**Background**
Laboratories that run screening assays fill 96-well plates by hand, one row at a time. They need a benchtop 96-channel pipetting workstation that fills a whole plate in one stroke and also picks up and drops its own tips. It is a premium instrument: reliable sealing and volume come before price, but tooling must pay back at low volume.

**Goals**
- Pipette 100 to 1000 µL on all 96 channels at once, plus a blow-out, within ±2 % at 100 µL.
- Hold four pieces of labware and bring any of them into use without the operator.
- Reach within 1 mm of the well floor of a deep-well plate.
- Let the user change the pipetting head by hand, without tools, with no push or pull above 20 N apart from carrying its weight. A released head must stay in place until it is taken out.
- Let the user choose runs on a touch screen at the instrument.

**Constraints**
- Volume: 300 a year.
- Labware: ANSI/SLAS 1-2004 footprint, 127.76 x 85.48 mm, wells at 9 mm pitch. Deep-well plate 44 mm high, its well floor 3.5 mm up.
- Tips: 96 mm long, 7.4 mm bore at the mouth, collar 11 mm high, standing in a rack 94 mm high. Each needs about 10 N to seat and seal.
- Bench space: 1300 mm wide including everything that moves, 400 mm deep, 750 mm high.
- Mass: at most 40 kg, for two people to lift.
- Mains: 100 to 240 V through an IEC C14 inlet.
- Environment: indoors, 10 to 30 °C, wiped daily with 70 % ethanol.
- Maker: an instrument firm with machining, sheet-metal work, assembly and electronics test in house. It buys from foundries, moulders, turning, grinding and gear shops, fastener makers, finishers, board assemblers and catalogue suppliers.

The designer's answer:

## What 96 tips ask of the frame

Seating the tips takes 96 x 10 N = 960 N, so I design for 1000 N. That force closes through labware, deck, base, tower and head, and it decides the layout. Pipetting itself is light.

## Moving the labware or the head

| Option | Result at the brief's limits |
|---|---|
| Fixed row of four, head on a cross beam | The beam spans at least 610 mm: 1000 x 610 / 4 = 153 N m |
| Two by two deck, two axes | The rear row needs about 100 mm more behind the head; depth grows to about 460 mm, over 400 |
| **Row of four sliding under a fixed tower** | Guide blocks stay under the head, 110 mm apart: 1000 x 110 / 4 = 28 N m |

The sliding deck wins. It is 690 mm long, and its stops allow 484 mm of travel, so it sweeps 1174 mm of bench. Nests stand 160 mm apart, which leaves 31.6 mm between them for fingers. Each nest is 128.4 x 86.2 mm.

A module 1 rack and an 18-tooth pinion drive the deck. The motor's 0.28 N m over a 9 mm radius gives at most 31 N at the deck, under the 140 N that ISO/TS 15066 allows for clamping a hand. The moving deck's impact has yet to be worked out.

A portal with posts front and rear would be stiffer than a single column, but its front posts stand where the user reaches for plates and head. I take the column, but its bending isn't worked out yet.

## From a full rack to a well floor

In the nest, a racked tip's mouth stands 183.4 mm above the bench and the deep-well floor 81.9 mm. A 96 mm tip must clear the first and reach the second, which takes 101.5 mm. The lift travels 111 mm. At the lower stop the tips end 0.1 mm above the well floor.

The carriage runs on two 15 mm profile rails with four blocks. The head's centre is 104.7 mm ahead of the lift screw and the block pairs are 76 mm apart, so each block takes 1000 x 104.7 / 76 / 2 = 689 N.

The lift screw is Tr12x2. Its lead angle of 3.3° is below the 8.5° friction angle at a coefficient of 0.15, so it holds without current. Pushing 1000 N takes 1.18 N m; the motor gives about 1.27 N m running. That margin is thin.

The same 1000 N would crush a hand under the head, so before release it needs a guard that closes off that space and cuts the lift motor's power when opened. It must also enclose the deck's whole 1174 mm sweep, since any opening that passes a loaded deck passes a hand too.

## A thousand microlitres in a 9 mm grid

A 6.5 mm piston displaces 33.2 mm² x 31 mm = 1029 µL. Its O-ring gland is 8.2 mm wide and leaves 0.8 mm between neighbours. A 7.5 mm piston with the same ring would need 9.2 mm, more than the pitch. A 5 mm piston would need a 51 mm stroke and a taller head.

The rings stand still in the block under a seal plate. The pistons need a ground surface, but the 7 mm bores around them don't touch them. A 1 mm cord in a 0.85 mm gap is squeezed 15 %.

A ram on two guide rods drives all pistons through a T-slot. One full motor step (200 a turn, 2 mm lead) is 0.01 mm, or 0.33 µL. The T-slot has 0.1 mm of play, or 3.3 µL on reversing, which the control must take up together with the lead nut's play.

## Dropping tips without another motor

After 31 mm of stroke and 1.5 mm of blow-out, the ram goes 4.5 mm further. The piston plate then pushes four pins, and these push a stripper plate down. Its underside is stepped by 0.3 mm, so four groups of 24 tips start in turn. The last group still gets 2.6 mm of push. Springs return the plate.

## Changing the head by hand

Two cam levers lift the head's flanges into four rubber rings with about 420 N, against an estimated 110 N of seal drag. Tip loading exceeds the clamping force and lifts the head up to 0.2 mm off the cams, against the carriage floor. An O-ring on each cam shaft keeps the lever shut meanwhile.

With the levers open, the head drops 0.8 mm onto ledges and slides forward. Seal drag exceeds its weight, so the ram must follow it down. Two ball plungers hold it until it is pulled. For a 3.5 kg head, breakaway is 5.1 N of friction plus 2 x 3.79 x tan 53.5°, together 15.3 N.

## Materials and processes at 300 a year

| Pieces | Material | Process | What it asks of the shape |
|---|---|---|---|
| Base | aluminium A356 | sand cast, milled, painted | 2° draft, pads where seats are cut |
| Deck, frame, carriage and head plates, outrigger bar | aluminium 6061-T6 | milled, anodised | stock plate and bar, round pocket corners |
| Pistons, stripper pins | stainless 304 | cold headed; pistons ground, pin threads rolled | small heads |
| Nozzles, cam shafts | stainless 303 | turned; nozzle spigots ground | lead-ins |
| Rack; pinion | stainless 303; brass | milled; hobbed | 0.05 mm backlash allowance on each |
| Shroud, roof, flat panels | aluminium 5052-H32 | laser cut, bent where needed | holes clear of bends |
| Side covers, bezel, tablet ledge | ABS V0 | milled, painted | round inside corners |
| Controller board | FR4 | etched, reflow soldered | parts on one side |

Moulds for the covers hardly pay at this volume. Steel would be stiffer for the cheeks and upright, but those three plates would weigh 21 kg instead of 7.2 kg and take the instrument to about 48 kg.

Motors with screws, guides, sensors, 24 V supply, mains inlet, seals, ball plungers and the 8 inch tablet are bought. The radio antenna sits behind the plastic right cover, because the board's bay is metal all round.

## Order of assembly

1. Deck motor, sensor and button go into the base, then the deck with rail and rack.
2. The tower is built with supply, lift, arms and front panel, and screwed on. The board and its wiring follow.
3. The head is built and leak tested aside.
4. Carriage floor, clamps, head and ram go onto the arms as one unit; bridge and plunger motor follow.
5. Shroud, hood, side covers and antenna go on, then back panel, outrigger bar, bottom plate and feet.

## Check against the brief

| Target | Verdict |
|---|---|
| 1000 µL plus blow-out | Met: 1029 µL plus 50 µL |
| ±2 % at 100 µL | To be tested; 2 µL is less than the T-slot play, so it depends on taking up that and the lead nut's |
| Reliable sealing | To be tested: 15 % squeeze is nominal; cord and gland tolerances and seal wear must be worked out |
| Four pieces of labware, moved unaided | Met: the outer nests need 240 mm each way, the stops allow 242 mm |
| Within 1 mm of the deep-well floor | To be tested: 0.1 mm nominal, but 0.05 mm on a tip's bore moves its end by 0.05 / 0.07 = 0.7 mm; if the frame's tolerances bring the sum above 1 mm, the bearing block must sit lower |
| Seating at 10 N a tip | To be tested: 7 % torque margin at 1000 N; if friction eats it, the lift needs a stronger motor |
| Drops its own tips | To be tested: 24 tips at 10 N and 110 N of seal drag take 350 N of the drive's 500 N, but the return springs add to that and groups may overlap; if the sum passes 500 N, the steps must be deeper |
| Head change by hand, below 20 N | To be tested: 15.3 N by sum for the slide; plunger spring, lever force and the drop against seal drag still to be measured |
| Released head stays in | Met on a level bench: the ball plungers and friction hold it up to 15.3 N, nearly half its weight |
| Touch screen | Met: tablet in its ledge |
| 1300 x 400 x 750 mm | To be checked once the guard is drawn: 1208 x 362 x 678 mm without it |
| 40 kg | To be weighed with the guard: specified at 34.2 kg without it, which leaves it 5.8 kg |
| 100 to 240 V, C14 | Met: the bought supply is rated 100 to 240 V, the inlet is a C14 |
| 10 to 30 °C, 70 % ethanol | To be tested, above all the paint on ABS |
| Premium cost, low tooling | Not costed: piece prices, and tooling spread over 300 a year, are still to be worked out |

Weak spots still open:

- The lift motor's own bearings take the 1000 N thrust; its supplier must confirm this, or the motor shelf needs a thrust bearing.
- The upright's cable notch lies beside the left rail where the lower block stands during tip loading. Column deflection there must be calculated and measured; if it is too large, the notch must move or the upright become thicker.

Two more are hazards. On the base's own four feet, with the deck fully run out, about 47 N pressed on its far end would lift the opposite feet, and a leaning hand presses harder than that. So a 25.4 x 19.05 mm aluminium bar runs through the base under the deck and carries a foot on each side as far out as the deck, 242 + 345 = 587 mm from the middle. The hand then presses above a foot. At 250 N the bar bends by about 8 mm and the far feet rise by about 4 mm, but the instrument doesn't tip over.

The other is the missing guard. Its doors for plates and head, the switches that cut the lift motor's power, and a build within 5.8 kg and the bench space have to be worked out. The model doesn't have it yet.

design.py (build123d, millimetres) builds the pieces and their assembly, and ends with product, the parts list, where each made piece names the folder of its shop programs. Its other words: bodies: what moves as one, the first standing still; joins: how the copies of a body hold; joints: a tree, each at 0 in the pose drawn; after: joints that move first; stops: copies that meet at the end of a range; couples: gears, screws, belts and cables; followers: pushed along until they touch; springs: their two ends; cables: drawn only; order: each copy with the way it comes from, and how far; show: about six seconds of the product at work; along: threaded on before the wire is fixed; pushed: stays until it is moved on; carries: the load of its use; yearly: how many are made in a year; spec: the ratings, loads, sizes and flows of such a product; harnesses: wires and cables with their ends, holds and runs, cut to length. Part 1 of 3:

FILE: design.py
"""Benchtop 96-channel pipetting workstation with a 1000 µL head and a sliding four-place deck."""
import math

from build123d import *


# Stock and fits
SHEET, PLATE = 1.52, 12.7
PRESS, DOWEL_PRESS, LIGHT_PRESS, SLIP = 0.03, 0.02, 0.01, 0.02
PITCH = {3: 0.5, 4: 0.7, 5: 0.8, 6: 1, 8: 1}
CLEARANCE = {3: 3.4, 4: 4.5, 5: 5.5, 6: 6.6}
CAP_HEAD = {3: 5.5, 4: 7, 5: 8.5, 6: 10}
HEX_KEY = {3: 2.5, 4: 3, 5: 4, 6: 5}
SIDES = (-1, 1)

# Base
BASE_W, BASE_FRONT, BASE_BACK, BASE_R = 270, -125, 237, 28
FOOT_H, BASE_H, BASE_WALL, BASE_DRAFT, BASE_CHAMFER = 10, 51, 7, 2, 3
BASE_TOP = FOOT_H + BASE_H
SLOPE_Y, SLOPE_DROP = -70, 8
ARCH_W, ARCH_H, ARCH_RAMP = 150, 6, 14
BUTTON_Y, BUTTON_Z, BUTTON_NUT_Z, BUTTON_W, BUTTON_D, BUTTON_TRAVEL = -88, 54, 48, 18, 16, 1.5
STRIP_Y, STRIP_Z, STRIP_L, STRIP_W = -108, 54, 76, 3.5
FEET = [(s * (BASE_W / 2 - 23), y) for s in SIDES for y in (BASE_FRONT + 23, BASE_BACK - 23)]
CABLE_HOLE, CABLE_HOLE_D = (-10, 186), 24

# Deck: SBS nests for ANSI/SLAS 1-2004 labware
WARE_L, WARE_W, WELL_PITCH = 127.76, 85.48, 9
WELLS = [((i - 5.5) * WELL_PITCH, (j - 3.5) * WELL_PITCH) for j in range(8) for i in range(12)]
NEST_L, NEST_W, NEST_DEPTH, NEST_PITCH, NEST_LEAD, NEST_RELIEF = 128.4, 86.2, 2.5, 160, 0.8, 3.5
NESTS = [(k - 1.5) * NEST_PITCH for k in range(4)]
DECK_L, DECK_W, DECK_T, DECK_R, DECK_CHAMFER = 690, 120, 15.88, 14, 2.5
DECK_X, DECK_Z = -NESTS[1], 65
DECK_REACH = NESTS[3] + 2
WARE_Z = DECK_Z + DECK_T - NEST_DEPTH

# Deck guide (MGW15) and its rack drive
DECK_RAIL_L, DECK_RAIL_W, DECK_RAIL_H, DECK_GUIDE_H = 650, 42, 9.5, 16
DECK_BLOCK_X, DECK_BLOCK_L, DECK_BLOCK_W = 55, 56, 60
SEAT_Z, CHANNEL_Z, DECK_MOTOR_Z = DECK_Z - DECK_GUIDE_H, DECK_Z - DECK_RAIL_H - 1, 50
MODULE, TEETH, BACKLASH, PINION_Y = 1, 18, 0.05, 33
PINION_R = MODULE * TEETH / 2
PINION_Z, HUB_D, HUB_H, FACE_W, MOTOR_SHAFT = DECK_MOTOR_Z + 2.3, 14, 5.2, 7, 5
RACK_TEETH, RACK_W, RACK_H = 166, 12.7, 9.525
RACK_L = RACK_TEETH * math.pi * MODULE
CHANNEL_Y, CHANNEL_W, SPOT_FACE, DECK_SENSOR = 16.5, 78, 1.5, (-34, 48)

# Outrigger bar: its feet stand as far out as the deck reaches, so that a hand on the deck's end can't tip the instrument
BAR_W, BAR_H, BAR_Y, BAR_RELIEF, FOOT_D = 25.4, 19.05, -7, 2, 34
BAR_FEET = [(s * (DECK_REACH + DECK_L / 2), BAR_Y) for s in SIDES]
BAR_BOSSES = [(s * DECK_BLOCK_X, BAR_Y) for s in SIDES]

# Tower
INSIDE, COVER_T, COVER_CHAMFER, HEIGHT = 187, 12, 4, 676
COLUMN_Y, PANEL_Y, BACK_Y = 68, 72, 205
CHIN_Y, CHIN_Z, THROAT_Z, LEAN = -90, 409, 381, 6
BROW_Y = CHIN_Y + (HEIGHT - CHIN_Z) * math.tan(math.radians(LEAN))
BEZEL_L, BEZEL_T, BEZEL_R, TONGUE, TONGUE_L = 268, 6, 5, 3, 220
LEDGE_W, LEDGE_H, LEDGE_T, LEDGE_R, LEDGE_V, LIP_V = 140, 41, 13, 10, 2, 37
TABLET_W, TABLET_L, TABLET_T, TABLET_R, TABLET_V = 122, 206, 8, 8, 33
SLOT_X, SLOT_W, SLOT_Z, SLOT_TOP, PANEL_TOP = 59.5, 10, 145, 490, 515
USB_Y, USB_Z = 167, 108
INLET_X, INLET_Z, INLET_W, INLET_H = 40, 235, 47.5, 27.5  # IEC C14 module

# Frame and lift (HGR15 rails, greased Tr12x2 screw)
FRAME_Y, FRAME_D, CHEEK_H = PANEL_Y + SHEET, BACK_Y - PANEL_Y - 2 * SHEET, HEIGHT - SHEET - BASE_TOP
CHEEK_X, BAY_W = (INSIDE - PLATE) / 2, INSIDE - 2 * PLATE
WINDOW = (FRAME_D / 2, CHEEK_H - 100)
SADDLE_Y, SADDLE_H, LIFT_GUIDE_H = 78, 138, 28
UPRIGHT_Y = SADDLE_Y + PLATE + LIFT_GUIDE_H
BAY_Y, SCREW_Y = UPRIGHT_Y + PLATE, UPRIGHT_Y - LIFT_GUIDE_H / 2
LIFT_UP, LIFT_DOWN, RAIL_X, RAIL_L = 3, 108, 37.5, 280
SCREW_D, LEAD, NUT_D, NUT_FLANGE, NUT_HOLES = 12, 2, 18, 5, 18
NEMA23, NEMA23_HOLES, NEMA23_PILOT, NEMA17, NEMA17_HOLES = 57, 47.14, 38.1, 42.3, 31
LUG_W, LUG_D, NUT_BLOCK_H, BEARING_D, BEARING_W, JOURNAL = 39, 27, 25.4, 16, 5, 8

# Carriage
FLOOR_W, FLOOR_FRONT, FLOOR_BACK, FLOOR_Z, FLOOR_T, FLOOR_R = 185, -69, 69.5, 360.5, 6.35, 6
ARM_Z, ARM_T, ARM_BACK = FLOOR_Z + FLOOR_T, 7.94, 102
SHROUD_W, SHROUD_Y, SHROUD_H, SHROUD_R = 184, -68.5, 170, 4
ARM_FRONT, BETWEEN_ARMS = SHROUD_Y + SHEET, 2 * SLOT_X - ARM_T
SHELF_Z, BEARING_Z = ARM_Z + SADDLE_H + LIFT_UP, ARM_Z - LIFT_DOWN

# Head
HEAD_W, HEAD_D, HEAD_H, HEAD_R, HEAD_CHAMFER, STRIPPER_T = 132, 94, 65.3, 3, 1, 8
FLANGE_W, FLANGE_T, SEAT_GAP, HEAD_DROP = 153.6, 2.3, 0.2, 0.8
HEAD_Z, WAY_H = FLOOR_Z - SEAT_GAP - HEAD_H, SEAT_GAP + FLANGE_T + HEAD_DROP
CAM_X, CAM_DROP, CAM_D, CAM_FLATS, CAM_L, SHAFT_D, SHAFT_PLAY = 75, 8.5, 12, 10, 41, 6, 0.1
CLAMP_L, CLAMP_H, CLAMP_OUT, LEVER_T, HUB_R, HEEL = 32, 17.5, 10, 6, 5, 8
CAM_Z, LEVER_Y = FLOOR_Z - CAM_DROP, -HEAD_D / 2 - 0.1 - LEVER_T / 2
CLAMPS_Y = [(CLAMP_L - HEAD_D) / 2 + k * (CLAMP_L + CAM_L) for k in (0, 1)]
CAM_Y, GUIDE_X = sum(CLAMPS_Y) / 2, HEAD_W / 2 + 0.1

# Four rubber rings in the carriage floor hold the head down on the cams with 420 N, against 110 N of seal drag
CUSHION_D, CUSHION_CORD, CUSHION_SEAT = 16, 3, 2.1
CUSHIONS = [(s * HEAD_W / 2, CAM_Y + y) for s in SIDES for y in (-10, 10)]

# A dry O-ring on each rear journal keeps the lever shut while tip loading lifts the head off the cams
FRICTION_BORE, FRICTION_CORD, GROOVE_D, GROOVE_W, GROOVE_Z, SHAFT_LEAD = 3.5, 1.5, 3.7, 2, -33, 0.5

# A ball plunger (GN 614, size 4) in each rear clamp block bears on the rear flank of a notch and keeps the freed head on its stops
DETENT_D, DETENT_L, COLLAR_D, COLLAR_T, BALL_D, BALL_TRAVEL = 4, 5, 4.6, 0.9, 3, 1
DETENT_X, DETENT_Y, DETENT_Z = GUIDE_X + 0.1, CLAMPS_Y[1], CAM_Z - 4.5
NOTCH_DEPTH, NOTCH_FLANK, NOTCH_L, NOTCH_AHEAD = 1.5, 45, 2, 0.3
NOTCH_Y, NOTCH_Z = DETENT_Y - NOTCH_AHEAD, DETENT_Z + HEAD_DROP / 2 - HEAD_Z
BALL_X = HEAD_W / 2 - NOTCH_DEPTH + NOTCH_AHEAD * math.tan(math.radians(NOTCH_FLANK)) + BALL_D / 2 / math.cos(math.radians(NOTCH_FLANK))
BALL_PROUD = DETENT_X - BALL_X + BALL_D / 2
COIL_D, COIL_WIRE, COIL_SEAT = 2.8, 0.35, 4.7
COIL_L = DETENT_X + COIL_SEAT - BALL_X - math.sqrt((BALL_D / 2) ** 2 - (COIL_D / 2 - COIL_WIRE) ** 2)

# Inside the head: a 6.5 mm piston displaces 1029 µL in 31 mm
PISTON_D, PISTON_L, PISTON_HEAD_D, PISTON_HEAD_H, PISTON_SEAT = 6.5, 45, 7.8, 1.5, 1.6
STROKE, BLOW_OUT, EJECT, DRAWN = 31, 1.5, 4.5, 11
SINK, RISE = DRAWN + BLOW_OUT + EJECT, STROKE - DRAWN
BORE_D, BORE_L, GLAND_D, GLAND_H = 7, 44, 8.2, 1.3
INNER_L, INNER_W, INNER_R = 110, 85, 6
SEAL_PLATE_T, PISTON_PLATE_T, DRIVE_PLATE_T = 3, 4, 4.5
TEE_L, TEE_W, TEE_H, NECK_W, NECK_H, TEE_PLAY, TEE_SLOT_H, TEE_LEAD = 72, 22, 2.3, 14, 2.2, 0.05, 3, 0.7
LEAD_INS, LEAD_IN_DEPTH = (TEE_PLAY - TEE_SLOT_H / 2, NECK_H - TEE_PLAY + TEE_SLOT_H / 2), TEE_SLOT_H / 2 + TEE_LEAD
PISTON_PLATE_Z = HEAD_Z + BORE_L + SEAL_PLATE_T + SINK
PINS = [(a * 45, b * 38.3) for a in SIDES for b in SIDES]
PIN_D, PIN_L, PIN_HEAD_D, PIN_HEAD_H, PIN_THREAD = 4, BORE_L + SEAL_PLATE_T + EJECT, 6, 4, 6
SPRING_D, SPRING_WIRE, SPRING_L, SPRING_FREE = 5.8, 0.6, 22, 29
SPRING_SEAT = PIN_L - PIN_HEAD_H - SPRING_L
STRIP_HOLE, STRIP_STEP, PIN_RELIEF = 8, 0.3, 1.5

# Nozzles: tip cone 1000, for tip 1000
CONE_D, CONE_L, CONE_LEAD, TAPER, NOZZLE_L, NOZZLE_BORE, SPIGOT_D, SPIGOT_L = 6.8, 13, 0.5, 0.07, 18, 2.5, BORE_D + PRESS, 4
TIP_L, TIP_Z = 96, HEAD_Z - NOZZLE_L + 9

# Plunger drive
RAM_W, RAM_L, RAM_H, RAM_STEP, ROD_Y, ROD_D, BUSH_D = 30, 124, 67, 18, 51, 8, 15
RAM_Z = PISTON_PLATE_Z + PISTON_PLATE_T + DRIVE_PLATE_T
BRIDGE_Z = RAM_Z + RAM_H + RISE
BRIDGE_TOP, ARM_TOP = BRIDGE_Z + PLATE, BRIDGE_Z + PLATE + 11
ARM_TIES = [(20, ARM_TOP - 5), (62, ARM_TOP - 5), (ARM_BACK - 5, ARM_Z + SADDLE_H / 2)]
RAM_SENSOR, LIFT_SENSOR, SENSOR_L, SENSOR_GAP = (-8, -39), (52, SADDLE_Y + 7), 30, 0.2

# Electronics
BOARD_W, BOARD_H, BOARD_X, BOARD_Z, SPACER_L, TAB_L, TAB_W = 130, 100, 13, 135, 30, 13, 26
BOARD_HOLES = [(a * 60, b * 45) for a in SIDES for b in SIDES]
RADIO, RADIO_SOCKET = (-28, -39), (-6, -7.1, 4.9)  # ESP32-S3-WROOM-1U on the board, and its U.FL socket
ANTENNA_L, ANTENNA_W, ANTENNA_T, COAX_D, COAX_Y = 40, 10, 1, 1.13, 198
SUPPLY_X, SUPPLY_Z, SUPPLY_W, SUPPLY_L, SUPPLY_H, SUPPLY_SINK = 15, 365, 97, 129, 30, 3.7

# Where each piece's own origin lies
UP, DOWN, FRONT, REAR = (0, 0, 1), (0, 0, -1), (0, -1, 0), (0, 1, 0)
BASE, DECK = Pos(0, 0, FOOT_H), Pos(DECK_X, 0, DECK_Z)
RACK, PINION = Pos(DECK_X, PINION_Y + PINION_R, DECK_Z - RACK_H), Pos(0, PINION_Y, PINION_Z) * Rot(0, 0, 90 - math.degrees((DECK_X - math.pi * MODULE / 2) / PINION_R))
CHEEKS = {s: Pos(s * CHEEK_X, FRAME_Y, BASE_TOP) for s in SIDES}
UPRIGHT, SHELF = Pos(0, UPRIGHT_Y, BASE_TOP), Pos(0, SCREW_Y, SHELF_Z)
BEARING_BLOCK, NUT_BLOCK = Pos(0, SCREW_Y, BEARING_Z - PLATE), Pos(0, SCREW_Y, ARM_Z)
SADDLE, FLOOR, BRIDGE, RAM = Pos(0, SADDLE_Y, ARM_Z), Pos(0, 0, FLOOR_Z), Pos(0, 0, BRIDGE_Z), Pos(0, 0, RAM_Z)
ARMS = [Pos(s * SLOT_X, 0, ARM_Z) for s in SIDES]
CLAMPS = [Pos(s * CAM_X, y, CAM_Z) * Rot(0, 0, 90 - 90 * s) for s in SIDES for y in CLAMPS_Y]
CAM_SHAFTS = [Pos(s * CAM_X, CAM_Y, CAM_Z) * Rot(90, 0, 0) for s in SIDES]
LEVERS = [Pos(s * CAM_X, LEVER_Y, CAM_Z) * Rot(0, 0, 90 - 90 * s) for s in SIDES]
DETENTS = [Pos(s * DETENT_X, DETENT_Y, DETENT_Z) * Rot(0, -90 * s, 0) for s in SIDES]
HEAD, SEAL_PLATE, STRIPPER = Pos(0, 0, HEAD_Z), Pos(0, 0, HEAD_Z + BORE_L), Pos(0, 0, HEAD_Z - STRIPPER_T)
PISTON_PLATE, DRIVE_PLATE = Pos(0, 0, PISTON_PLATE_Z), Pos(0, 0, PISTON_PLATE_Z + PISTON_PLATE_T)
COVERS = {s: Pos(s * INSIDE / 2, 0, BASE_TOP) for s in SIDES}
BEZEL = Pos(0, CHIN_Y, CHIN_Z) * Rot(90 - LEAN, 0, 0)
LEDGE, TABLET = BEZEL * Pos(0, LEDGE_V), BEZEL * Pos(0, TABLET_V + TABLET_L / 2)
FRONT_PANEL, BACK_PANEL = Pos(0, FRAME_Y, BASE_TOP) * Rot(90, 0, 0), Pos(0, BACK_Y, BASE_TOP) * Rot(90, 0, 0)
ROOF_Y, APRON_L, ROOF_R = BROW_Y + BEZEL_T / math.cos(math.radians(LEAN)), 60, 2
ROOF, SHROUD = Pos(0, ROOF_Y, HEIGHT), Pos(0, SHROUD_Y, ARM_Z)
BOARD = Plane((BOARD_X, BAY_Y + SPACER_L, BOARD_Z), (-1, 0, 0), REAR).location
ANTENNA = CHEEKS[1] * Pos(PLATE / 2, *WINDOW) * Rot(0, -90, 0)
LIFT_MOTOR, PLUNGER_MOTOR, DECK_MOTOR = SHELF * Pos(0, 0, PLATE), BRIDGE * Pos(0, 0, PLATE), Pos(0, PINION_Y, DECK_MOTOR_Z)
LEAD_NUTS = [NUT_BLOCK * Pos(0, 0, NUT_BLOCK_H), RAM * Pos(0, 0, RAM_H)]


def facing(way, x, y, z):
    return Plane((x, y, z), z_dir=way).location


def square(a, b=None):
    return [(i * a / 2, j * (b or a) / 2) for i in SIDES for j in SIDES]


LIFT_BLOCKS = [(s * RAIL_X, ARM_Z + z) for s in SIDES for z in (31, SADDLE_H - 31)]
DECK_BLOCK_HOLES, LIFT_BLOCK_HOLES, SUPPLY_HOLES = square(20, 45), square(26), (-39, 39)
RAIL_HOLES = [20 + 60 * k for k in range(5)]
DECK_RAIL_HOLES = [(120 * k - 300, s * 11.5) for k in range(6) for s in SIDES]  # every third pair of the rail's holes
SENSORS = [facing(DOWN, *DECK_SENSOR, CHANNEL_Z), Pos(*LIFT_SENSOR, SHELF_Z + SENSOR_GAP), Pos(*RAM_SENSOR, BRIDGE_Z + SENSOR_GAP)]
SENSOR_NUTS = [facing(DOWN, *DECK_SENSOR, DECK_MOTOR_Z), Pos(*LIFT_SENSOR, SHELF_Z + PLATE), Pos(*RAM_SENSOR, BRIDGE_TOP)]
EARTH, PANEL_EARTH = facing(REAR, 0, BAY_Y, 225), facing(FRONT, 5, BACK_Y - SHEET, 275)  # on metal masked from the coat
EARTH_WASHERS, WASHER_T, NUT_H = [EARTH, EARTH * Pos(0, 0, 5.5), PANEL_EARTH, PANEL_EARTH * Pos(0, 0, 5.5)], 0.5, 3.2
CEILING = BASE_TOP - BASE_WALL
TIE_MOUNTS = [Plane(at, along, out).location for at, along, out in (
    ((-50, -58, CEILING), REAR, DOWN), ((-20, 125, CEILING), REAR, DOWN), ((-BAY_W / 2, 165, 380), UP, (1, 0, 0)),
    ((-32, BAY_Y, 225), UP, REAR), *[((BAY_W / 2, 180, z), UP, (-1, 0, 0)) for z in (505, 395, 280)], ((-108, 15, DECK_MOTOR_Z - SPOT_FACE), REAR, DOWN))]

# Screws: standard, thread, length, and where each head bears
SCREWS = {
    "Foot screw": ("ISO4762", 5, 16, [facing(DOWN, x, y, 6) for x, y in FEET + BAR_FEET]),
    "Outrigger screw": ("ISO4762", 5, 20, [facing(DOWN, x, y, FOOT_H + 7.5) for x, y in BAR_BOSSES]),
    "Deck motor screw": ("ISO10642", 3, 8, [Pos(x, PINION_Y + y, CHANNEL_Z) for x, y in square(NEMA17_HOLES)]),
    "Deck block screw": ("ISO4762", 4, 10, [facing(DOWN, s * DECK_BLOCK_X + x, y, SEAT_Z - 6) for s in SIDES for x, y in DECK_BLOCK_HOLES]),
    "Deck rail screw": ("ISO4762", 4, 12, [facing(DOWN, DECK_X + x, y, DECK_Z - 5) for x, y in DECK_RAIL_HOLES]),
    "Rack screw": ("ISO4762", 3, 12, [RACK * facing(DOWN, 120 * k, 6.5, 3.5) for k in range(-2, 3)]),
    "Frame screw": ("ISO4762", 6, 20, [facing(DOWN, s * CHEEK_X, y, CEILING) for s in SIDES for y in (85, 145, 192)]),
    "Cheek screw": ("ISO4762", 5, 16, [facing((s, 0, 0), s * (INSIDE / 2 - 6), UPRIGHT_Y + PLATE / 2, z) for s in SIDES for z in (85, 230, 400, 490)]),
    "Lift rail screw": ("ISO4762", 4, 18, [facing(FRONT, s * RAIL_X, UPRIGHT_Y - 9.7, SHELF_Z - RAIL_L + z) for s in SIDES for z in RAIL_HOLES]),
    "Bearing block screw": ("ISO4762", 5, 20, [facing(REAR, s * 14.5, BAY_Y, BEARING_Z - PLATE / 2) for s in SIDES]),
    "Shelf screw": ("ISO4762", 6, 25, [Pos(s * x, UPRIGHT_Y + PLATE / 2, SHELF_Z + PLATE) for s in SIDES for x in (38, 58)]),
    "Motor screw": ("ISO4762", 5, 16, [motor * Pos(x, y, 5) for motor in (LIFT_MOTOR, PLUNGER_MOTOR) for x, y in square(NEMA23_HOLES)]),
    "Flange screw": ("ISO4762", 3, 12, [nut * Pos(x, y, NUT_FLANGE) for nut in LEAD_NUTS for x, y in square(NUT_HOLES)]),
    "Saddle screw": ("ISO4762", 4, 12, [facing(FRONT, x + u, SADDLE_Y + 5, z + v) for x, z in LIFT_BLOCKS for u, v in LIFT_BLOCK_HOLES]),
    "Lug screw": ("ISO4762", 5, 16, [facing(FRONT, x, SADDLE_Y + 6, ARM_Z + NUT_BLOCK_H / 2 + z) for x, z in square(29, 12)]),
    "Arm screw": ("ISO4762", 6, 20, [facing((s, 0, 0), s * (SLOT_X + ARM_T / 2), SADDLE_Y + PLATE / 2, ARM_Z + z) for s in SIDES for z in (8, 56, 76)]),
    "Bridge screw": ("ISO4762", 5, 16, [facing((s, 0, 0), s * (SLOT_X + ARM_T / 2), y, BRIDGE_Z + PLATE / 2) for s in SIDES for y in (-42, 42)]),
    "Floor screw": ("ISO10642", 4, 16, [facing(DOWN, s * SLOT_X, y, FLOOR_Z) for s in SIDES for y in (-59, 59)]),
    "Clamp screw": ("ISO4762", 4, 14, [clamp * Pos(6, y, CAM_DROP + FLOOR_T) for clamp in CLAMPS for y in (-7, 7)]),
    "Seal plate screw": ("ISO10642", 3, 10, [SEAL_PLATE * Pos(x, s * 38.3, SEAL_PLATE_T) for s in SIDES for x in (-36, 0, 36)]),
    "Drive plate screw": ("ISO10642", 3, 8, [DRIVE_PLATE * Pos(x, y, DRIVE_PLATE_T) for x, y in square(36, 54) + square(90, 36)]),
    "Shroud screw": ("ISO7380", 3, 8, [facing(FRONT, s * SLOT_X, SHROUD_Y, z) for s in SIDES for z in (420, 445)]),
    "Front panel screw": ("ISO7380", 3, 8, [facing(FRONT, s * CHEEK_X, PANEL_Y, 127 + 125 * k) for s in SIDES for k in range(4)]),
    "Back panel screw": ("ISO7380", 3, 8, [facing(REAR, s * CHEEK_X, BACK_Y, 100 + 265 * k) for s in SIDES for k in range(3)]),
    "Roof screw": ("ISO7380", 3, 8, [Pos(s * CHEEK_X, y, HEIGHT) for s in SIDES for y in (85, 192)]),
    "Bezel screw": ("ISO10642", 3, 10, [BEZEL * Pos(s * 45, 220) for s in SIDES]),
    "Ledge screw": ("ISO7380", 4, 12, [BEZEL * facing(DOWN, s * 45, 20, -BEZEL_T) for s in SIDES]),
    "Cover screw": ("ISO4762", 4, 18, [facing((-s, 0, 0), s * BAY_W / 2, y, z) for s in SIDES for y, z in ((190, 215), (150, 460), (190, 645), (95, 645))]),
    "Supply screw": ("ISO4762", 3, 12, [facing(FRONT, SUPPLY_X, UPRIGHT_Y + SUPPLY_SINK, SUPPLY_Z + z) for z in SUPPLY_HOLES]),
    "Earth stud": ("ISO4762", 4, 25, [EARTH * facing(DOWN, 0, 0, -PLATE)]),
    "Board screw": ("ISO7380", 3, 8, [BOARD * Pos(x, y, 1.6) for x, y in BOARD_HOLES]),
}
SPACERS = [BOARD * Pos(x, y, -SPACER_L) for x, y in BOARD_HOLES]
INSERTS = [p * Pos(0, 0, -PLATE) for p in SCREWS["Cover screw"][3]] + [p * Pos(0, 0, -BEZEL_T) for p in SCREWS["Ledge screw"][3]]
CLINCH_NUTS = [p * facing(DOWN, 0, 0, -BEZEL_T - SHEET) for p in SCREWS["Bezel screw"][3]]
DECK_STOPS = [(s * (DECK_REACH + DECK_BLOCK_X + DECK_BLOCK_L / 2 + 3), 26) for s in SIDES]
HEAD_STOPS = [(s * 40, HEAD_D / 2 + 2) for s in SIDES]

ON_Z0 = (Align.CENTER, Align.CENTER, Align.MIN)
ON_Y0 = (Align.CENTER, Align.MIN)
CUT = Mode.SUBTRACT


# Features

def rounds(d, z0, z1, at=((0, 0),), mode=Mode.ADD):
    with Locations(*at), Locations((0, 0, z0)):
        Cylinder(d / 2, z1 - z0, align=ON_Z0, mode=mode)


def bores(d, z0, z1, at=((0, 0),)):
    rounds(d, z0, z1, at, CUT)


def slabs(w, d, z0, z1, at=((0, 0),), r=0, mode=Mode.ADD):
    with BuildSketch(Plane.XY.offset(z0), mode=Mode.PRIVATE) as plan, Locations(*at):
        RectangleRounded(w, d, r) if r else Rectangle(w, d)
    extrude(plan.sketch, z1 - z0, mode=mode)


def hexagon(flats, z0, z1, mode=Mode.ADD):
    with BuildSketch(Plane.XY.offset(z0), mode=Mode.PRIVATE) as plan:
        RegularPolygon(flats / 2, 6, major_radius=False)
    extrude(plan.sketch, z1 - z0, mode=mode)


def turned(*profile):
    with BuildSketch(Plane.XZ, mode=Mode.PRIVATE) as half:
        Polygon(*profile, align=None)
    revolve(half.sketch, Axis.Z)


def seen_from(origin, places):
    return [origin.inverse() * place for place in places]


def clearance_holes(origin, *names):
    """Through holes for these screws, countersunk or counterbored where the head lies in the piece."""
    for standard, d, length, places in map(SCREWS.get, names):
        places = seen_from(origin, places)
        bores(CLEARANCE[d], -length, 0, places)
        if standard == "ISO4762":
            bores(CAP_HEAD[d] + 1, 0, 6, places)
        if standard == "ISO10642":
            with Locations(*places), Locations((0, 0, -1.12 * d)):
                Cone(0, 1.12 * d, 1.12 * d, align=ON_Z0, mode=CUT)


def tapped_holes(origin, *names, through=False):
    """Threads that run two pitches past these screws, with the tap drill two more."""
    for _, d, length, places in map(SCREWS.get, names):
        bores(d, -length - (PLATE if through else 2 * PITCH[d]), 0, seen_from(origin, places))
        bores(d - PITCH[d], -length - 4 * PITCH[d], 0, seen_from(origin, places))


def rim(piece, axis, end):
    return piece.faces().filter_by(axis).sort_by(axis)[end].outer_wire().edges()


# Base and deck

def base_casting(stock=0):
    """The hollow casting, with stock on the faces that are machined."""
    depth, middle, ceiling = BASE_BACK - BASE_FRONT, (BASE_BACK + BASE_FRONT) / 2, BASE_H - BASE_WALL

    def block(inset):
        with BuildPart(mode=Mode.PRIVATE) as body:
            with BuildSketch(), Locations((0, middle)):
                RectangleRounded(BASE_W - 2 * inset, depth - 2 * inset, BASE_R - inset)
            extrude(amount=BASE_H - inset, taper=BASE_DRAFT)
            split(bisect_by=Plane((0, SLOPE_Y, BASE_H - inset), z_dir=(0, -SLOPE_DROP, SLOPE_Y - BASE_FRONT)), keep=Keep.BOTTOM)
            crown = [e for e in body.edges() if e.bounding_box().min.Z > BASE_H / 2 and (e.center() - Vector(0, SLOPE_Y, BASE_H - inset)).length > 1]
            chamfer(crown, BASE_CHAMFER)
        return body.part

    with BuildPart() as casting:
        add(block(0))
        add(block(BASE_WALL), mode=CUT)
        # Pads under the guide blocks, the channel and the cheeks, and bosses for the feet
        for z, w, d, at in ((SEAT_Z - 6, 68, 76, [(s * (DECK_BLOCK_X + 3), 0) for s in SIDES]), (DECK_MOTOR_Z, BASE_W - 16, 92, [(0, 16)]),
                            (CEILING, 24, 150, [(s * CHEEK_X, 135) for s in SIDES])):
            with BuildSketch(Plane.XY.offset(z - FOOT_H - SPOT_FACE)), Locations(*at):
                RectangleRounded(w, d, 4)
            extrude(amount=CEILING + 2 - z + SPOT_FACE, taper=-35)
        with Locations((0, BUTTON_Y, BUTTON_NUT_Z - FOOT_H - SPOT_FACE)):
            Cone(15, 21, 8, align=ON_Z0)
        with Locations(*[(x, y, SHEET - stock) for x, y in FEET]):
            Cone(6, 8, ceiling - 2 + stock, align=ON_Z0)
        with Locations(*[(x, y, ceiling - 3) for x, y in FEET if y > 0]):
            Cone(7, 11, 4, align=ON_Z0)
        with Locations(*[(x, y, BAR_H - 1) for x, y in BAR_BOSSES]):  # milled off level with the bar's slots
            Cone(8, 9.5, 15, align=ON_Z0)
        if stock:
            with BuildSketch(Plane.XY.offset(BASE_H)), Locations(*[(s * CHEEK_X, FRAME_Y + FRAME_D / 2) for s in SIDES]):
                RectangleRounded(24, FRAME_D + 10, 4)
            extrude(amount=stock, taper=30)
            for z, w, d, at in ((SEAT_Z, DECK_BLOCK_L - 3, DECK_BLOCK_W, [(s * DECK_BLOCK_X, 0) for s in SIDES]), (CHANNEL_Z, BASE_W + 20, CHANNEL_W - 4, [(0, CHANNEL_Y)])):
                with BuildSketch(Plane.XY.offset(BASE_H)), Locations(*at):
                    RectangleRounded(w, d, 6)
                extrude(amount=z + stock - BASE_TOP, taper=5, mode=CUT)
    return casting.part


def make_base():
    with BuildPart() as base:
        add(base_casting())
        with BuildSketch(Plane.XZ.offset(-BASE_FRONT)):
            Polygon((-ARCH_W / 2 - ARCH_RAMP, 0), (ARCH_W / 2 + ARCH_RAMP, 0), (ARCH_W / 2, ARCH_H), (-ARCH_W / 2, ARCH_H), align=None)
        extrude(amount=-2 * BASE_WALL, mode=CUT)
        slabs(BASE_W, CHANNEL_W, CHANNEL_Z - FOOT_H, BASE_H, [(0, CHANNEL_Y)], mode=CUT)  # channel for rail and rack
        slabs(DECK_BLOCK_L + 2, DECK_BLOCK_W + 6, SEAT_Z - FOOT_H, BASE_H, [(s * DECK_BLOCK_X, 0) for s in SIDES], 5, CUT)
        slabs(BUTTON_W + 0.6, BUTTON_W + 0.6, BUTTON_Z - FOOT_H, BASE_H, [(0, BUTTON_Y)], 3.3, CUT)
        slabs(STRIP_L, STRIP_W, STRIP_Z - FOOT_H, BASE_H, [(0, STRIP_Y)], 1.7, CUT)
        slabs(BASE_W + 2, BAR_W + 0.4, -1, BAR_H, [(0, BAR_Y)], mode=CUT)  # slots for the outrigger bar in both side walls
        for d, at in ((BUTTON_D + 0.5, (0, BUTTON_Y)), (22.5, (0, PINION_Y)), (8, DECK_SENSOR), (CABLE_HOLE_D, CABLE_HOLE)):
            bores(d, 20, BASE_H, [at])
        slabs(NEMA17 + 1, NEMA17 + 1, 20, DECK_MOTOR_Z - FOOT_H, [(0, PINION_Y)], 5, CUT)
        bores(19, 20, DECK_MOTOR_Z - FOOT_H, [DECK_SENSOR])
        bores(25, 20, BUTTON_NUT_Z - FOOT_H, [(0, BUTTON_Y)])
        clearance_holes(BASE, "Deck motor screw", "Deck block screw", "Frame screw")
        tapped_holes(BASE, "Foot screw", "Outrigger screw")
    return base.part


def make_bottom_plate():
    with BuildPart() as plate:
        slabs(BASE_W - 20, BASE_BACK - BASE_FRONT - 22, 0, SHEET, [(0, (BASE_BACK + BASE_FRONT) / 2)], 20)
        clearance_holes(BASE, "Foot screw")
    return plate.part


def make_outrigger_bar():
    with BuildPart() as bar:
        slabs(2 * BAR_FEET[1][0] + FOOT_D, BAR_W, 0, BAR_H, [(0, BAR_Y)], 6)
        slabs(BASE_W - 17, BAR_W + 2, -1, BAR_RELIEF, [(0, BAR_Y)], mode=CUT)  # clears the bottom plate
        clearance_holes(BASE, "Outrigger screw")
        tapped_holes(BASE, "Foot screw")
    return bar.part


def make_deck():
    with BuildPart() as deck:
        slabs(DECK_L, DECK_W, 0, DECK_T, r=DECK_R)
        chamfer(rim(deck, Axis.Z, -1), DECK_CHAMFER)
        with BuildSketch(Plane.XY.offset(DECK_T)) as nests, Locations(*[(x, 0) for x in NESTS]):
            Rectangle(NEST_L, NEST_W)
            with Locations(*square(NEST_L - NEST_RELIEF, NEST_W - NEST_RELIEF)):
                Circle(NEST_RELIEF)
        extrude(amount=-NEST_DEPTH, mode=CUT)
        chamfer([e for w in deck.faces().sort_by(Axis.Z)[-1].inner_wires() for e in w.edges()], NEST_LEAD)
        tapped_holes(DECK, "Deck rail screw", "Rack screw")
        bores(6 - DOWEL_PRESS, 0, 9, DECK_STOPS)
    return deck.part


def make_gear_rack():
    flank, half_gap = math.tan(math.radians(20)), (math.pi * MODULE / 2 + BACKLASH) / 2
    with BuildPart() as rack:
        with BuildSketch():
            with Locations((0, -MODULE)):
                Rectangle(RACK_L, RACK_W, align=ON_Y0)
            with GridLocations(math.pi * MODULE, 0, RACK_TEETH, 1):
                Polygon(*[(s * (half_gap - y * flank), y) for s, y in ((-1, -MODULE), (1, -MODULE), (1, 1.25 * MODULE), (-1, 1.25 * MODULE))], align=None, mode=CUT)
        extrude(amount=RACK_H)
        clearance_holes(RACK, "Rack screw")
    return rack.part


def make_pinion():
    base, root = PINION_R * math.cos(math.radians(20)), PINION_R - 1.25 * MODULE

    def flank(r, side):
        roll = [math.sqrt((v / base) ** 2 - 1) - math.acos(base / v) for v in (PINION_R, max(r, base))]
        angle = side * ((math.pi * MODULE / 2 - BACKLASH) / (2 * PINION_R) + roll[0] - roll[1])
        return r * math.cos(angle), r * math.sin(angle)

    with BuildSketch() as tooth:
        with BuildLine():
            low, high = [Spline(*[flank(base + (PINION_R + MODULE - base) * k / 4, s) for k in range(5)]) for s in SIDES]
            Line(low @ 1, high @ 1)
            Polyline(low @ 0, flank(root - 0.5, -1), flank(root - 0.5, 1), high @ 0)
        make_face()
    with BuildPart() as pinion:
        rounds(HUB_D, 0, HUB_H)
        with BuildSketch(Plane.XY.offset(HUB_H)):
            Circle(root)
            with PolarLocations(0, TEETH):
                add(tooth.sketch)
        extrude(amount=FACE_W)
        bores(MOTOR_SHAFT, 0, HUB_H + FACE_W)
        bores(3, 0, HUB_D, [facing((1, 0, 0), 0, 0, HUB_H / 2)])
    return pinion.part


# Frame and lift

def frame_cheek(side):
    with BuildPart() as cheek:
        with BuildSketch(Plane.YZ):
            Rectangle(FRAME_D, CHEEK_H, align=Align.MIN)
            if side > 0:
                with Locations((USB_Y - FRAME_Y, USB_Z - BASE_TOP)):
                    RectangleRounded(26, TAB_W + 12, 7, mode=CUT)
            with Locations(WINDOW):
                RectangleRounded(FRAME_D - 50, 100, 12, mode=CUT)
        extrude(amount=PLATE / 2, both=True)
        clearance_holes(CHEEKS[side], "Cheek screw", "Cover screw")
        tapped_holes(CHEEKS[side], "Frame screw", "Front panel screw", "Back panel screw", "Roof screw")
    return cheek.part


def make_left_cheek():
    return frame_cheek(-1)


def make_right_cheek():
    return frame_cheek(1)


def make_upright():
    with BuildPart() as upright:
        with BuildSketch(Plane.XZ):
            Rectangle(BAY_W, SHELF_Z - BASE_TOP, align=ON_Y0)
            with Locations((-BAY_W / 2, 255)):
                RectangleRounded(64, 110, 10, mode=CUT)  # the carriage's cable loop rolls through here
        extrude(amount=-PLATE)
        clearance_holes(UPRIGHT, "Bearing block screw", "Supply screw", "Earth stud")
        tapped_holes(UPRIGHT, "Cheek screw", "Shelf screw")
        tapped_holes(UPRIGHT, "Lift rail screw", through=True)
        bores(3, -PLATE, 0, seen_from(UPRIGHT, SPACERS))
    return upright.part


def make_motor_shelf():
    with BuildPart() as shelf:
        slabs(134, 61, 0, PLATE, r=3)
        bores(NEMA23_PILOT + 0.2, 0, PLATE)
        bores(8, -1, PLATE, seen_from(SHELF, SENSORS[1:2]))
        clearance_holes(SHELF, "Shelf screw")
        tapped_holes(SHELF, "Motor screw", through=True)
    return shelf.part


def make_bearing_block():
    with BuildPart() as block:
        slabs(LUG_W, LUG_D, 0, PLATE, [(0, (LIFT_GUIDE_H - LUG_D) / 2)])
        bores(BEARING_D - LIGHT_PRESS, PLATE - BEARING_W - 1, PLATE)
        bores(BEARING_D - 2, 0, PLATE)
        tapped_holes(BEARING_BLOCK, "Bearing block screw")
    return block.part


def make_lift_lug():
    with BuildPart() as lug:
        slabs(LUG_W, LUG_D, 0, NUT_BLOCK_H, [(0, (LUG_D - LIFT_GUIDE_H) / 2)])
        bores(NUT_D + 0.5, 0, NUT_BLOCK_H)
        tapped_holes(NUT_BLOCK, "Lug screw", "Flange screw")
    return lug.part


# Carriage

def make_saddle():
    with BuildPart() as saddle:
        slabs(BETWEEN_ARMS, PLATE, 0, SADDLE_H, [(0, PLATE / 2)])
        clearance_holes(SADDLE, "Saddle screw", "Lug screw")
        tapped_holes(SADDLE, "Arm screw")
    return saddle.part


def make_arm():
    with BuildPart() as arm:
        with BuildSketch(Plane.YZ):
            with Locations((ARM_FRONT, 0)):
                outline = Rectangle(ARM_BACK - ARM_FRONT, ARM_TOP - ARM_Z, align=Align.MIN)
            fillet(outline.vertices().group_by(Axis.Y)[-1].sort_by(Axis.X)[-1], 16)
            with Locations(*[(y, z - ARM_Z) for y, z in ARM_TIES]):
                Circle(CLEARANCE[4] / 2, mode=CUT)
        extrude(amount=ARM_T / 2, both=True)
        clearance_holes(ARMS[0], "Arm screw", "Bridge screw")
        tapped_holes(ARMS[0], "Floor screw", "Shroud screw")
    return arm.part


def make_carriage_floor():
    with BuildPart() as floor:
        slabs(FLOOR_W, FLOOR_BACK - FLOOR_FRONT, 0, FLOOR_T, [(0, (FLOOR_BACK + FLOOR_FRONT) / 2)])
        fillet(floor.edges().filter_by(Axis.Z).group_by(Axis.Y)[0], FLOOR_R)
        slabs(INNER_L + 1, INNER_W + 1, 0, FLOOR_T, r=INNER_R + 0.5, mode=CUT)  # the piston plates rise through it
        bores(ROD_D - PRESS, 0, FLOOR_T, [(0, s * ROD_Y) for s in SIDES])
        bores(4 - DOWEL_PRESS, 0, FLOOR_T, HEAD_STOPS)
        bores(CUSHION_D, 0, CUSHION_SEAT, CUSHIONS)
        clearance_holes(FLOOR, "Floor screw", "Clamp screw")
    return floor.part


def make_bridge():
    with BuildPart() as bridge:
        slabs(BETWEEN_ARMS, 2 * ROD_Y + 16, 0, PLATE)
        bores(NEMA23_PILOT + 0.2, 0, PLATE)
        bores(ROD_D + SLIP, 0, PLATE, [(0, s * ROD_Y) for s in SIDES])
        bores(8, 0, PLATE, [RAM_SENSOR])
        tapped_holes(BRIDGE, "Motor screw", through=True)
        tapped_holes(BRIDGE, "Bridge screw")
    return bridge.part


def make_ram():
    with BuildPart() as ram:
        slabs(RAM_W, TEE_L, TEE_PLAY, RAM_STEP)
        slabs(RAM_W, RAM_L, RAM_STEP, RAM_H)
        slabs(NECK_W + 1, TEE_L, 0, NECK_H, mode=CUT)
        slabs(TEE_W + 1, TEE_L, NECK_H - TEE_PLAY, NECK_H - TEE_PLAY + TEE_SLOT_H, mode=CUT)
        with BuildSketch(Plane.YZ), Locations(*[(-TEE_L / 2, z) for z in LEAD_INS]):
            RegularPolygon(LEAD_IN_DEPTH, 4)  # bevels the lips, which lead the tee in
        extrude(amount=RAM_W / 2, both=True, mode=CUT)
        bores(NUT_D + 0.5, RAM_H - 22, RAM_H)
        bores(SCREW_D + 1, 0, RAM_H)
        bores(BUSH_D + SLIP, 0, RAM_H, [(0, s * ROD_Y) for s in SIDES])
        tapped_holes(RAM, "Flange screw")
    return ram.part


def make_carriage_shroud():
    with BuildPart() as shroud:
        with BuildSketch():
            for inset, mode in ((0, Mode.ADD), (SHEET, CUT)):
                with Locations((0, inset)):
                    RectangleRounded(SHROUD_W - 2 * inset, SHROUD_W, SHROUD_R + SHEET - inset, align=ON_Y0, mode=mode)
            Rectangle(SHROUD_W, FLOOR_BACK - SHROUD_Y, align=ON_Y0, mode=Mode.INTERSECT)
        extrude(amount=SHROUD_H)
        clearance_holes(SHROUD, "Shroud screw")
    return shroud.part


def make_clamp_block():
    """Carries the cam shaft, and on its ledge the flange of the head while this slides in."""
    inner, ledge, web = GUIDE_X - CAM_X, CAM_DROP - WAY_H, FLANGE_W / 2 + 0.3 - CAM_X
    with BuildPart() as block:
        with BuildSketch(Plane.XZ):
            Polygon((inner, CAM_DROP - CLAMP_H), (CLAMP_OUT, CAM_DROP - CLAMP_H), (CLAMP_OUT, CAM_DROP), (web, CAM_DROP), (web, ledge), (inner, ledge), align=None)
            Circle(SHAFT_D / 2, mode=CUT)
        extrude(amount=CLAMP_L / 2, both=True)
        chamfer(block.edges().filter_by(GeomType.CIRCLE), SHAFT_LEAD)  # leads the friction ring in
        tapped_holes(CLAMPS[0], "Clamp screw")
        seat = seen_from(CLAMPS[1], DETENTS[:1])  # for the ball plunger; it stays empty in the front blocks
        bores(DETENT_D - DOWEL_PRESS, -DETENT_L - 0.6, 0, seat)
        bores(COLLAR_D + 0.2, -COLLAR_T, 1, seat)
    return block.part


def make_cam_shaft():
    """Its round lifts the head by its flange into the cushion rings; a quarter turn brings a flat up and frees it."""
    end = CAM_Y - LEVER_Y + LEVER_T / 2
    with BuildPart() as shaft:
        rounds(SHAFT_D - SHAFT_PLAY, -CAM_L / 2 - 16, end)
        rounds(CAM_D, 0.05 - CAM_L / 2, CAM_L / 2 - 0.05)
        chamfer(rim(shaft, Axis.Z, 0) + rim(shaft, Axis.Z, -1), 0.4)
        slabs(2, CAM_D, -CAM_L / 2, CAM_L / 2, [(s * (CAM_FLATS / 2 + 1), 0) for s in SIDES], mode=CUT)
        slabs(SHAFT_D, 1, end - LEVER_T, end, [(0, SHAFT_D / 2)], mode=CUT)  # flat for the lever's set screw
        with BuildSketch(Plane.XY.offset(GROOVE_Z)):
            Circle(SHAFT_D / 2)
            Circle(GROOVE_D / 2, mode=CUT)
        extrude(amount=GROOVE_W / 2, both=True, mode=CUT)  # groove for the friction ring
    return shaft.part


def make_head_lever():
    """Its back meets the carriage floor when it is shut, and its heel when it is open."""
    with BuildPart() as lever:
        with BuildSketch(Plane.XZ) as side:
            Polygon((HUB_R, -3), (HUB_R, CAM_DROP - 4), (0, CAM_DROP), (-7, CAM_DROP), (-12, 5), (-39, 5), (-54, -4), (-52, -7.5), (-38, 1), (-14, 0),
                    (-8.5, -HEEL), (CAM_DROP, -HEEL), (CAM_DROP, 3 - HEEL), align=None)
            fillet([v for v in side.vertices() if -45 < v.X < -8], 4)
            fillet([v for v in side.vertices() if 1 < v.X < 6], 2)
            fillet([v for v in side.vertices() if v.X < -45], 1.5)
            Circle(SHAFT_D / 2, mode=CUT)
        extrude(amount=LEVER_T / 2, both=True)
        bores(3, 0, CAM_DROP)
    return lever.part


# Head

def make_head_body():
    """Case and cylinder block in one: 96 reamed bores, each with a bored gland for its O-ring."""
    with BuildPart() as body:
        slabs(HEAD_W, HEAD_D, 0, HEAD_H - FLANGE_T, r=HEAD_R)
        chamfer(rim(body, Axis.Z, 0), HEAD_CHAMFER)
        slabs(FLANGE_W, HEAD_D, HEAD_H - FLANGE_T, HEAD_H, r=HEAD_R)
        slabs(INNER_L + 1, INNER_W + 1, BORE_L, HEAD_H, r=INNER_R + 0.5, mode=CUT)
        slabs(RAM_W + 2, 12, HEAD_H - 6, HEAD_H, [(0, HEAD_D / 2)], mode=CUT)  # lets the ram in
        for s in SIDES:
            with BuildSketch(Plane((s * HEAD_W / 2, NOTCH_Y, NOTCH_Z), UP, (-s, 0, 0))):
                SlotCenterToCenter(NOTCH_L, 2 * NOTCH_DEPTH / math.tan(math.radians(NOTCH_FLANK)))
            extrude(amount=NOTCH_DEPTH - 0.02, taper=90 - NOTCH_FLANK, mode=CUT)  # notch for the ball plunger
        bores(BORE_D, 0, BORE_L, WELLS)
        bores(GLAND_D, BORE_L - GLAND_H, BORE_L, WELLS)
        bores(PIN_D + 0.2, 0, BORE_L, PINS)
        bores(PIN_HEAD_D + 0.4, SPRING_SEAT, BORE_L, PINS)
        tapped_holes(HEAD, "Seal plate screw")
    return body.part


def make_seal_plate():
    with BuildPart() as plate:
        slabs(INNER_L, INNER_W, 0, SEAL_PLATE_T, r=INNER_R)
        bores(PISTON_D + 0.3, 0, SEAL_PLATE_T, WELLS)
        bores(PIN_HEAD_D + 0.4, 0, SEAL_PLATE_T, PINS)
        clearance_holes(SEAL_PLATE, "Seal plate screw")
    return plate.part


def make_piston_plate():
    with BuildPart() as plate:
        slabs(INNER_L, INNER_W, 0, PISTON_PLATE_T, r=INNER_R)
        bores(PISTON_D + 0.2, 0, PISTON_PLATE_T, WELLS)
        bores(PISTON_HEAD_D + 0.3, PISTON_PLATE_T - PISTON_SEAT, PISTON_PLATE_T, WELLS)
        tapped_holes(PISTON_PLATE, "Drive plate screw", through=True)
    return plate.part


def make_drive_plate():
    with BuildPart() as plate:
        slabs(INNER_L, INNER_W, 0, DRIVE_PLATE_T, r=INNER_R)
        slabs(NECK_W, TEE_L, DRIVE_PLATE_T, DRIVE_PLATE_T + NECK_H)
        slabs(TEE_W, TEE_L, DRIVE_PLATE_T + NECK_H, DRIVE_PLATE_T + NECK_H + TEE_H)
        clearance_holes(DRIVE_PLATE, "Drive plate screw")
    return plate.part


def make_piston():
    r = PISTON_D / 2
    with BuildPart() as piston:
        turned((0, -PISTON_L), (r - 0.3, -PISTON_L), (r, 0.8 - PISTON_L), (r, 0), (PISTON_HEAD_D / 2, 0), (PISTON_HEAD_D / 2, PISTON_HEAD_H), (0, PISTON_HEAD_H))
    return piston.part


def make_nozzle():
    bore, top, spigot = NOZZLE_BORE / 2, (CONE_D + TAPER * CONE_L) / 2, SPIGOT_D / 2
    with BuildPart() as nozzle:
        turned((bore, -NOZZLE_L), (CONE_D / 2 - CONE_LEAD, -NOZZLE_L), ((CONE_D + TAPER * CONE_LEAD) / 2, CONE_LEAD - NOZZLE_L), (top, CONE_L - NOZZLE_L),
               (top, 0), (spigot, 0), (spigot, SPIGOT_L - 0.4), (spigot - 0.15, SPIGOT_L), (bore, SPIGOT_L))
    return nozzle.part


def make_stripper_plate():
    with BuildPart() as plate:
        slabs(HEAD_W, HEAD_D, 0, STRIPPER_T, r=HEAD_R)
        chamfer(rim(plate, Axis.Z, -1), HEAD_CHAMFER)
        for step in (1, 2, 3):  # the tips come off in four groups of 24
            slabs(HEAD_W - 10, 2 * WELL_PITCH * (4 - step), 0, step * STRIP_STEP, r=5, mode=CUT)
        bores(STRIP_HOLE, 0, STRIPPER_T, WELLS)
        bores(3, 0, STRIPPER_T, PINS)
        bores(CLEARANCE[3], STRIPPER_T - PIN_RELIEF, STRIPPER_T, PINS)
    return plate.part


def make_stripper_pin():
    with BuildPart() as pin:
        rounds(3, -PIN_THREAD, -1)
        rounds(2.68, -1, 0)
        rounds(PIN_D, 0, PIN_L)
        rounds(PIN_HEAD_D, PIN_L - PIN_HEAD_H, PIN_L)
        slabs(PIN_HEAD_D + 1, 0.8, PIN_L - 1.2, PIN_L, mode=CUT)
    return pin.part


# Covers

def side_cover(side):
    corners = [((COLUMN_Y, BASE_TOP), 0), ((BACK_Y, BASE_TOP), 8), ((BACK_Y, HEIGHT), 5), ((BROW_Y, HEIGHT), 8), ((CHIN_Y, CHIN_Z), 10), ((COLUMN_Y, THROAT_Z), 22)]
    with BuildPart() as cover:
        with BuildSketch(Plane.YZ.shift_origin((0, 0, -BASE_TOP))) as outline:
            Polygon(*[at for at, _ in corners], align=None)
            for at, r in corners[1:]:
                fillet(outline.vertices().sort_by_distance((*at, 0))[0], r)
        extrude(amount=side * COVER_T)
        chamfer(rim(cover, Axis.X, -(side > 0)), COVER_CHAMFER)
        if side > 0:
            with BuildSketch(Plane.YZ), Locations((USB_Y, USB_Z - BASE_TOP)):
                RectangleRounded(13, 24, 4)  # for a USB-A plug
            extrude(amount=COVER_T, mode=CUT)
        groove = COVERS[side].inverse() * BEZEL * Pos(side * INSIDE / 2, BEZEL_L / 2, TONGUE / 2 - BEZEL_T)
        with BuildSketch(Plane(groove * Plane.YZ.location)):
            SlotOverall(TONGUE_L + 5, TONGUE + 0.4)  # takes the bezel's tongue
        extrude(amount=side * (TONGUE + 0.5), mode=CUT)
        bores(5, -7.5, 0, seen_from(COVERS[side], INSERTS))
    return cover.part


def make_left_cover():
    return side_cover(-1)


def make_right_cover():
    return side_cover(1)


def make_bezel():
    with BuildPart() as bezel:
        slabs(INSIDE - 0.8, BEZEL_L, -BEZEL_T, 0, [(0, BEZEL_L / 2)])
        fillet(rim(bezel, Axis.Z, -1).filter_by(Axis.X), BEZEL_R)
        slabs(INSIDE + 2 * TONGUE, TONGUE_L, -BEZEL_T, TONGUE - BEZEL_T, [(0, BEZEL_L / 2)])
        clearance_holes(BEZEL, "Bezel screw", "Ledge screw")
    return bezel.part


def make_tablet_ledge():
    with BuildPart() as ledge:
        slabs(LEDGE_W, LEDGE_H, 0, LEDGE_T, [(0, LEDGE_H / 2)])
        fillet(ledge.edges().filter_by(Axis.Z).group_by(Axis.Y)[-1], 5)
        fillet(rim(ledge, Axis.Z, -1).sort_by(Axis.Y)[0], LEDGE_R)
        slabs(TABLET_W + 0.6, LEDGE_H, 0, TABLET_T + 0.3, [(0, TABLET_V - LEDGE_V + LEDGE_H / 2)], TABLET_R, CUT)
        slabs(TABLET_W + 0.6, LEDGE_H, 0, LEDGE_T, [(0, LIP_V - LEDGE_V + LEDGE_H / 2)], TABLET_R, CUT)
        bores(5, -7.5, 0, seen_from(LEDGE, INSERTS))
    return ledge.part


def make_front_panel():
    with BuildPart() as panel:
        with BuildSketch():
            Rectangle(INSIDE - 0.6, PANEL_TOP - BASE_TOP, align=ON_Y0)
            with Locations(*[(s * SLOT_X, (SLOT_Z + SLOT_TOP) / 2 - BASE_TOP) for s in SIDES]):
                SlotOverall(SLOT_TOP - SLOT_Z, SLOT_W, rotation=90, mode=CUT)
        extrude(amount=SHEET)
        clearance_holes(FRONT_PANEL, "Front panel screw")
    return panel.part

def make_back_panel():
    with BuildPart() as panel:
        with BuildSketch():
            Rectangle(INSIDE - 0.6, CHEEK_H, align=ON_Y0)
            with Locations((INLET_X, INLET_Z - BASE_TOP)):
                Rectangle(INLET_W, INLET_H, mode=CUT)
            with Locations((0, 75), (0, CHEEK_H - 75)), GridLocations(10, 0, 13, 1):
                SlotOverall(60, 3, rotation=90, mode=CUT)
        extrude(amount=SHEET)
        clearance_holes(BACK_PANEL, "Back panel screw")
        bores(4, -SHEET, 0, seen_from(BACK_PANEL, [PANEL_EARTH]))
    return panel.part


def make_roof():
    down, back = Vector(0, -1).rotate(Axis.Z, -LEAN), Vector(SHEET, 0).rotate(Axis.Z, -LEAN)
    knee = back + down * SHEET * math.tan(math.radians(45 - LEAN / 2))
    with BuildPart() as roof:
        with BuildSketch(Plane.YZ) as side:
            Polygon((0, 0), down * APRON_L, down * APRON_L + back, knee, (BACK_Y - ROOF_Y, -SHEET), (BACK_Y - ROOF_Y, 0), align=None)
            fillet(side.vertices().sort_by_distance((0, 0, 0))[0], ROOF_R + SHEET)
            fillet(side.vertices().sort_by_distance(knee)[0], ROOF_R)
        extrude(amount=INSIDE / 2 - 0.3, both=True)
        clearance_holes(ROOF, "Roof screw")
        bores(4.2, -SHEET, 0, seen_from(ROOF, CLINCH_NUTS))
    return roof.part


def make_controller_board():
    with BuildPart() as board:
        with BuildSketch() as outline:
            Rectangle(BOARD_W, BOARD_H)
            with Locations((-BOARD_W / 2, USB_Z - BOARD_Z)):
                Rectangle(2 * TAB_L, TAB_W)
            fillet(outline.vertices(), 1)
        extrude(amount=1.6)
        bores(3.2, 0, 1.6, BOARD_HOLES)
    return board.part


# Bought parts

def make_screw(standard, d, length):
    with BuildPart() as screw:
        if standard == "ISO4762":
            head = [(d / 2, 0), (CAP_HEAD[d] / 2, 0), (CAP_HEAD[d] / 2, d)]
        elif standard == "ISO7380":
            head = [(d / 2, 0), (0.95 * d, 0), (0.87 * d, 0.22 * d), (0.45 * d, 0.55 * d)]
        elif standard == "ISO10642":
            head = [(d / 2, -0.62 * d), (1.12 * d, 0)]
        else:
            head = [(d / 2, 0)]
        top = head[-1][1]
        turned((0, -length), (d / 2, -length), *head, (0, top))
        hexagon(HEX_KEY[d] - {"ISO4762": 0, "ISO4026": 1}.get(standard, 0.5), top - 0.4 * d, top, CUT)
    return screw.part


def make_ring(outside, bore, z0, z1):
    with BuildPart() as ring:
        rounds(outside, z0, z1)
        if bore:
            bores(bore, z0, z1)
    return ring.part


def make_nut(d, flats, height):
    with BuildPart() as nut:
        hexagon(flats, 0, height)
        bores(d, 0, height)
    return nut.part


def make_clinch_nut():
    with BuildPart() as nut:
        turned((1.5, -0.9), (2.1, -0.9), (2.1, 0), (3.15, 0), (3.15, 1.5), (1.5, 1.5))
    return nut.part


def make_spacer():
    with BuildPart() as spacer:
        hexagon(5.5, 0, SPACER_L)
        rounds(3, -6, 0)
        bores(3, SPACER_L - 8, SPACER_L)
    return spacer.part


def make_o_ring(bore, cord):
    with BuildPart() as ring:
        Torus((bore + cord) / 2, cord / 2)
    return ring.part


def make_detent_sleeve():
    """Its rolled lip keeps the ball in."""
    r, bore, lip = DETENT_D / 2, BALL_D / 2 + 0.03, math.sqrt(BALL_TRAVEL * (BALL_D - BALL_TRAVEL))
    with BuildPart() as sleeve:
        turned((0, -DETENT_L), (r, -DETENT_L), (r, -COLLAR_T), (COLLAR_D / 2, -COLLAR_T), (COLLAR_D / 2, 0), (lip, 0), (bore, -0.3), (bore, -COIL_SEAT), (0, -COIL_SEAT))
    return sleeve.part


def make_detent_ball():
    with BuildPart() as ball:
        Sphere(BALL_D / 2)
    return ball.part
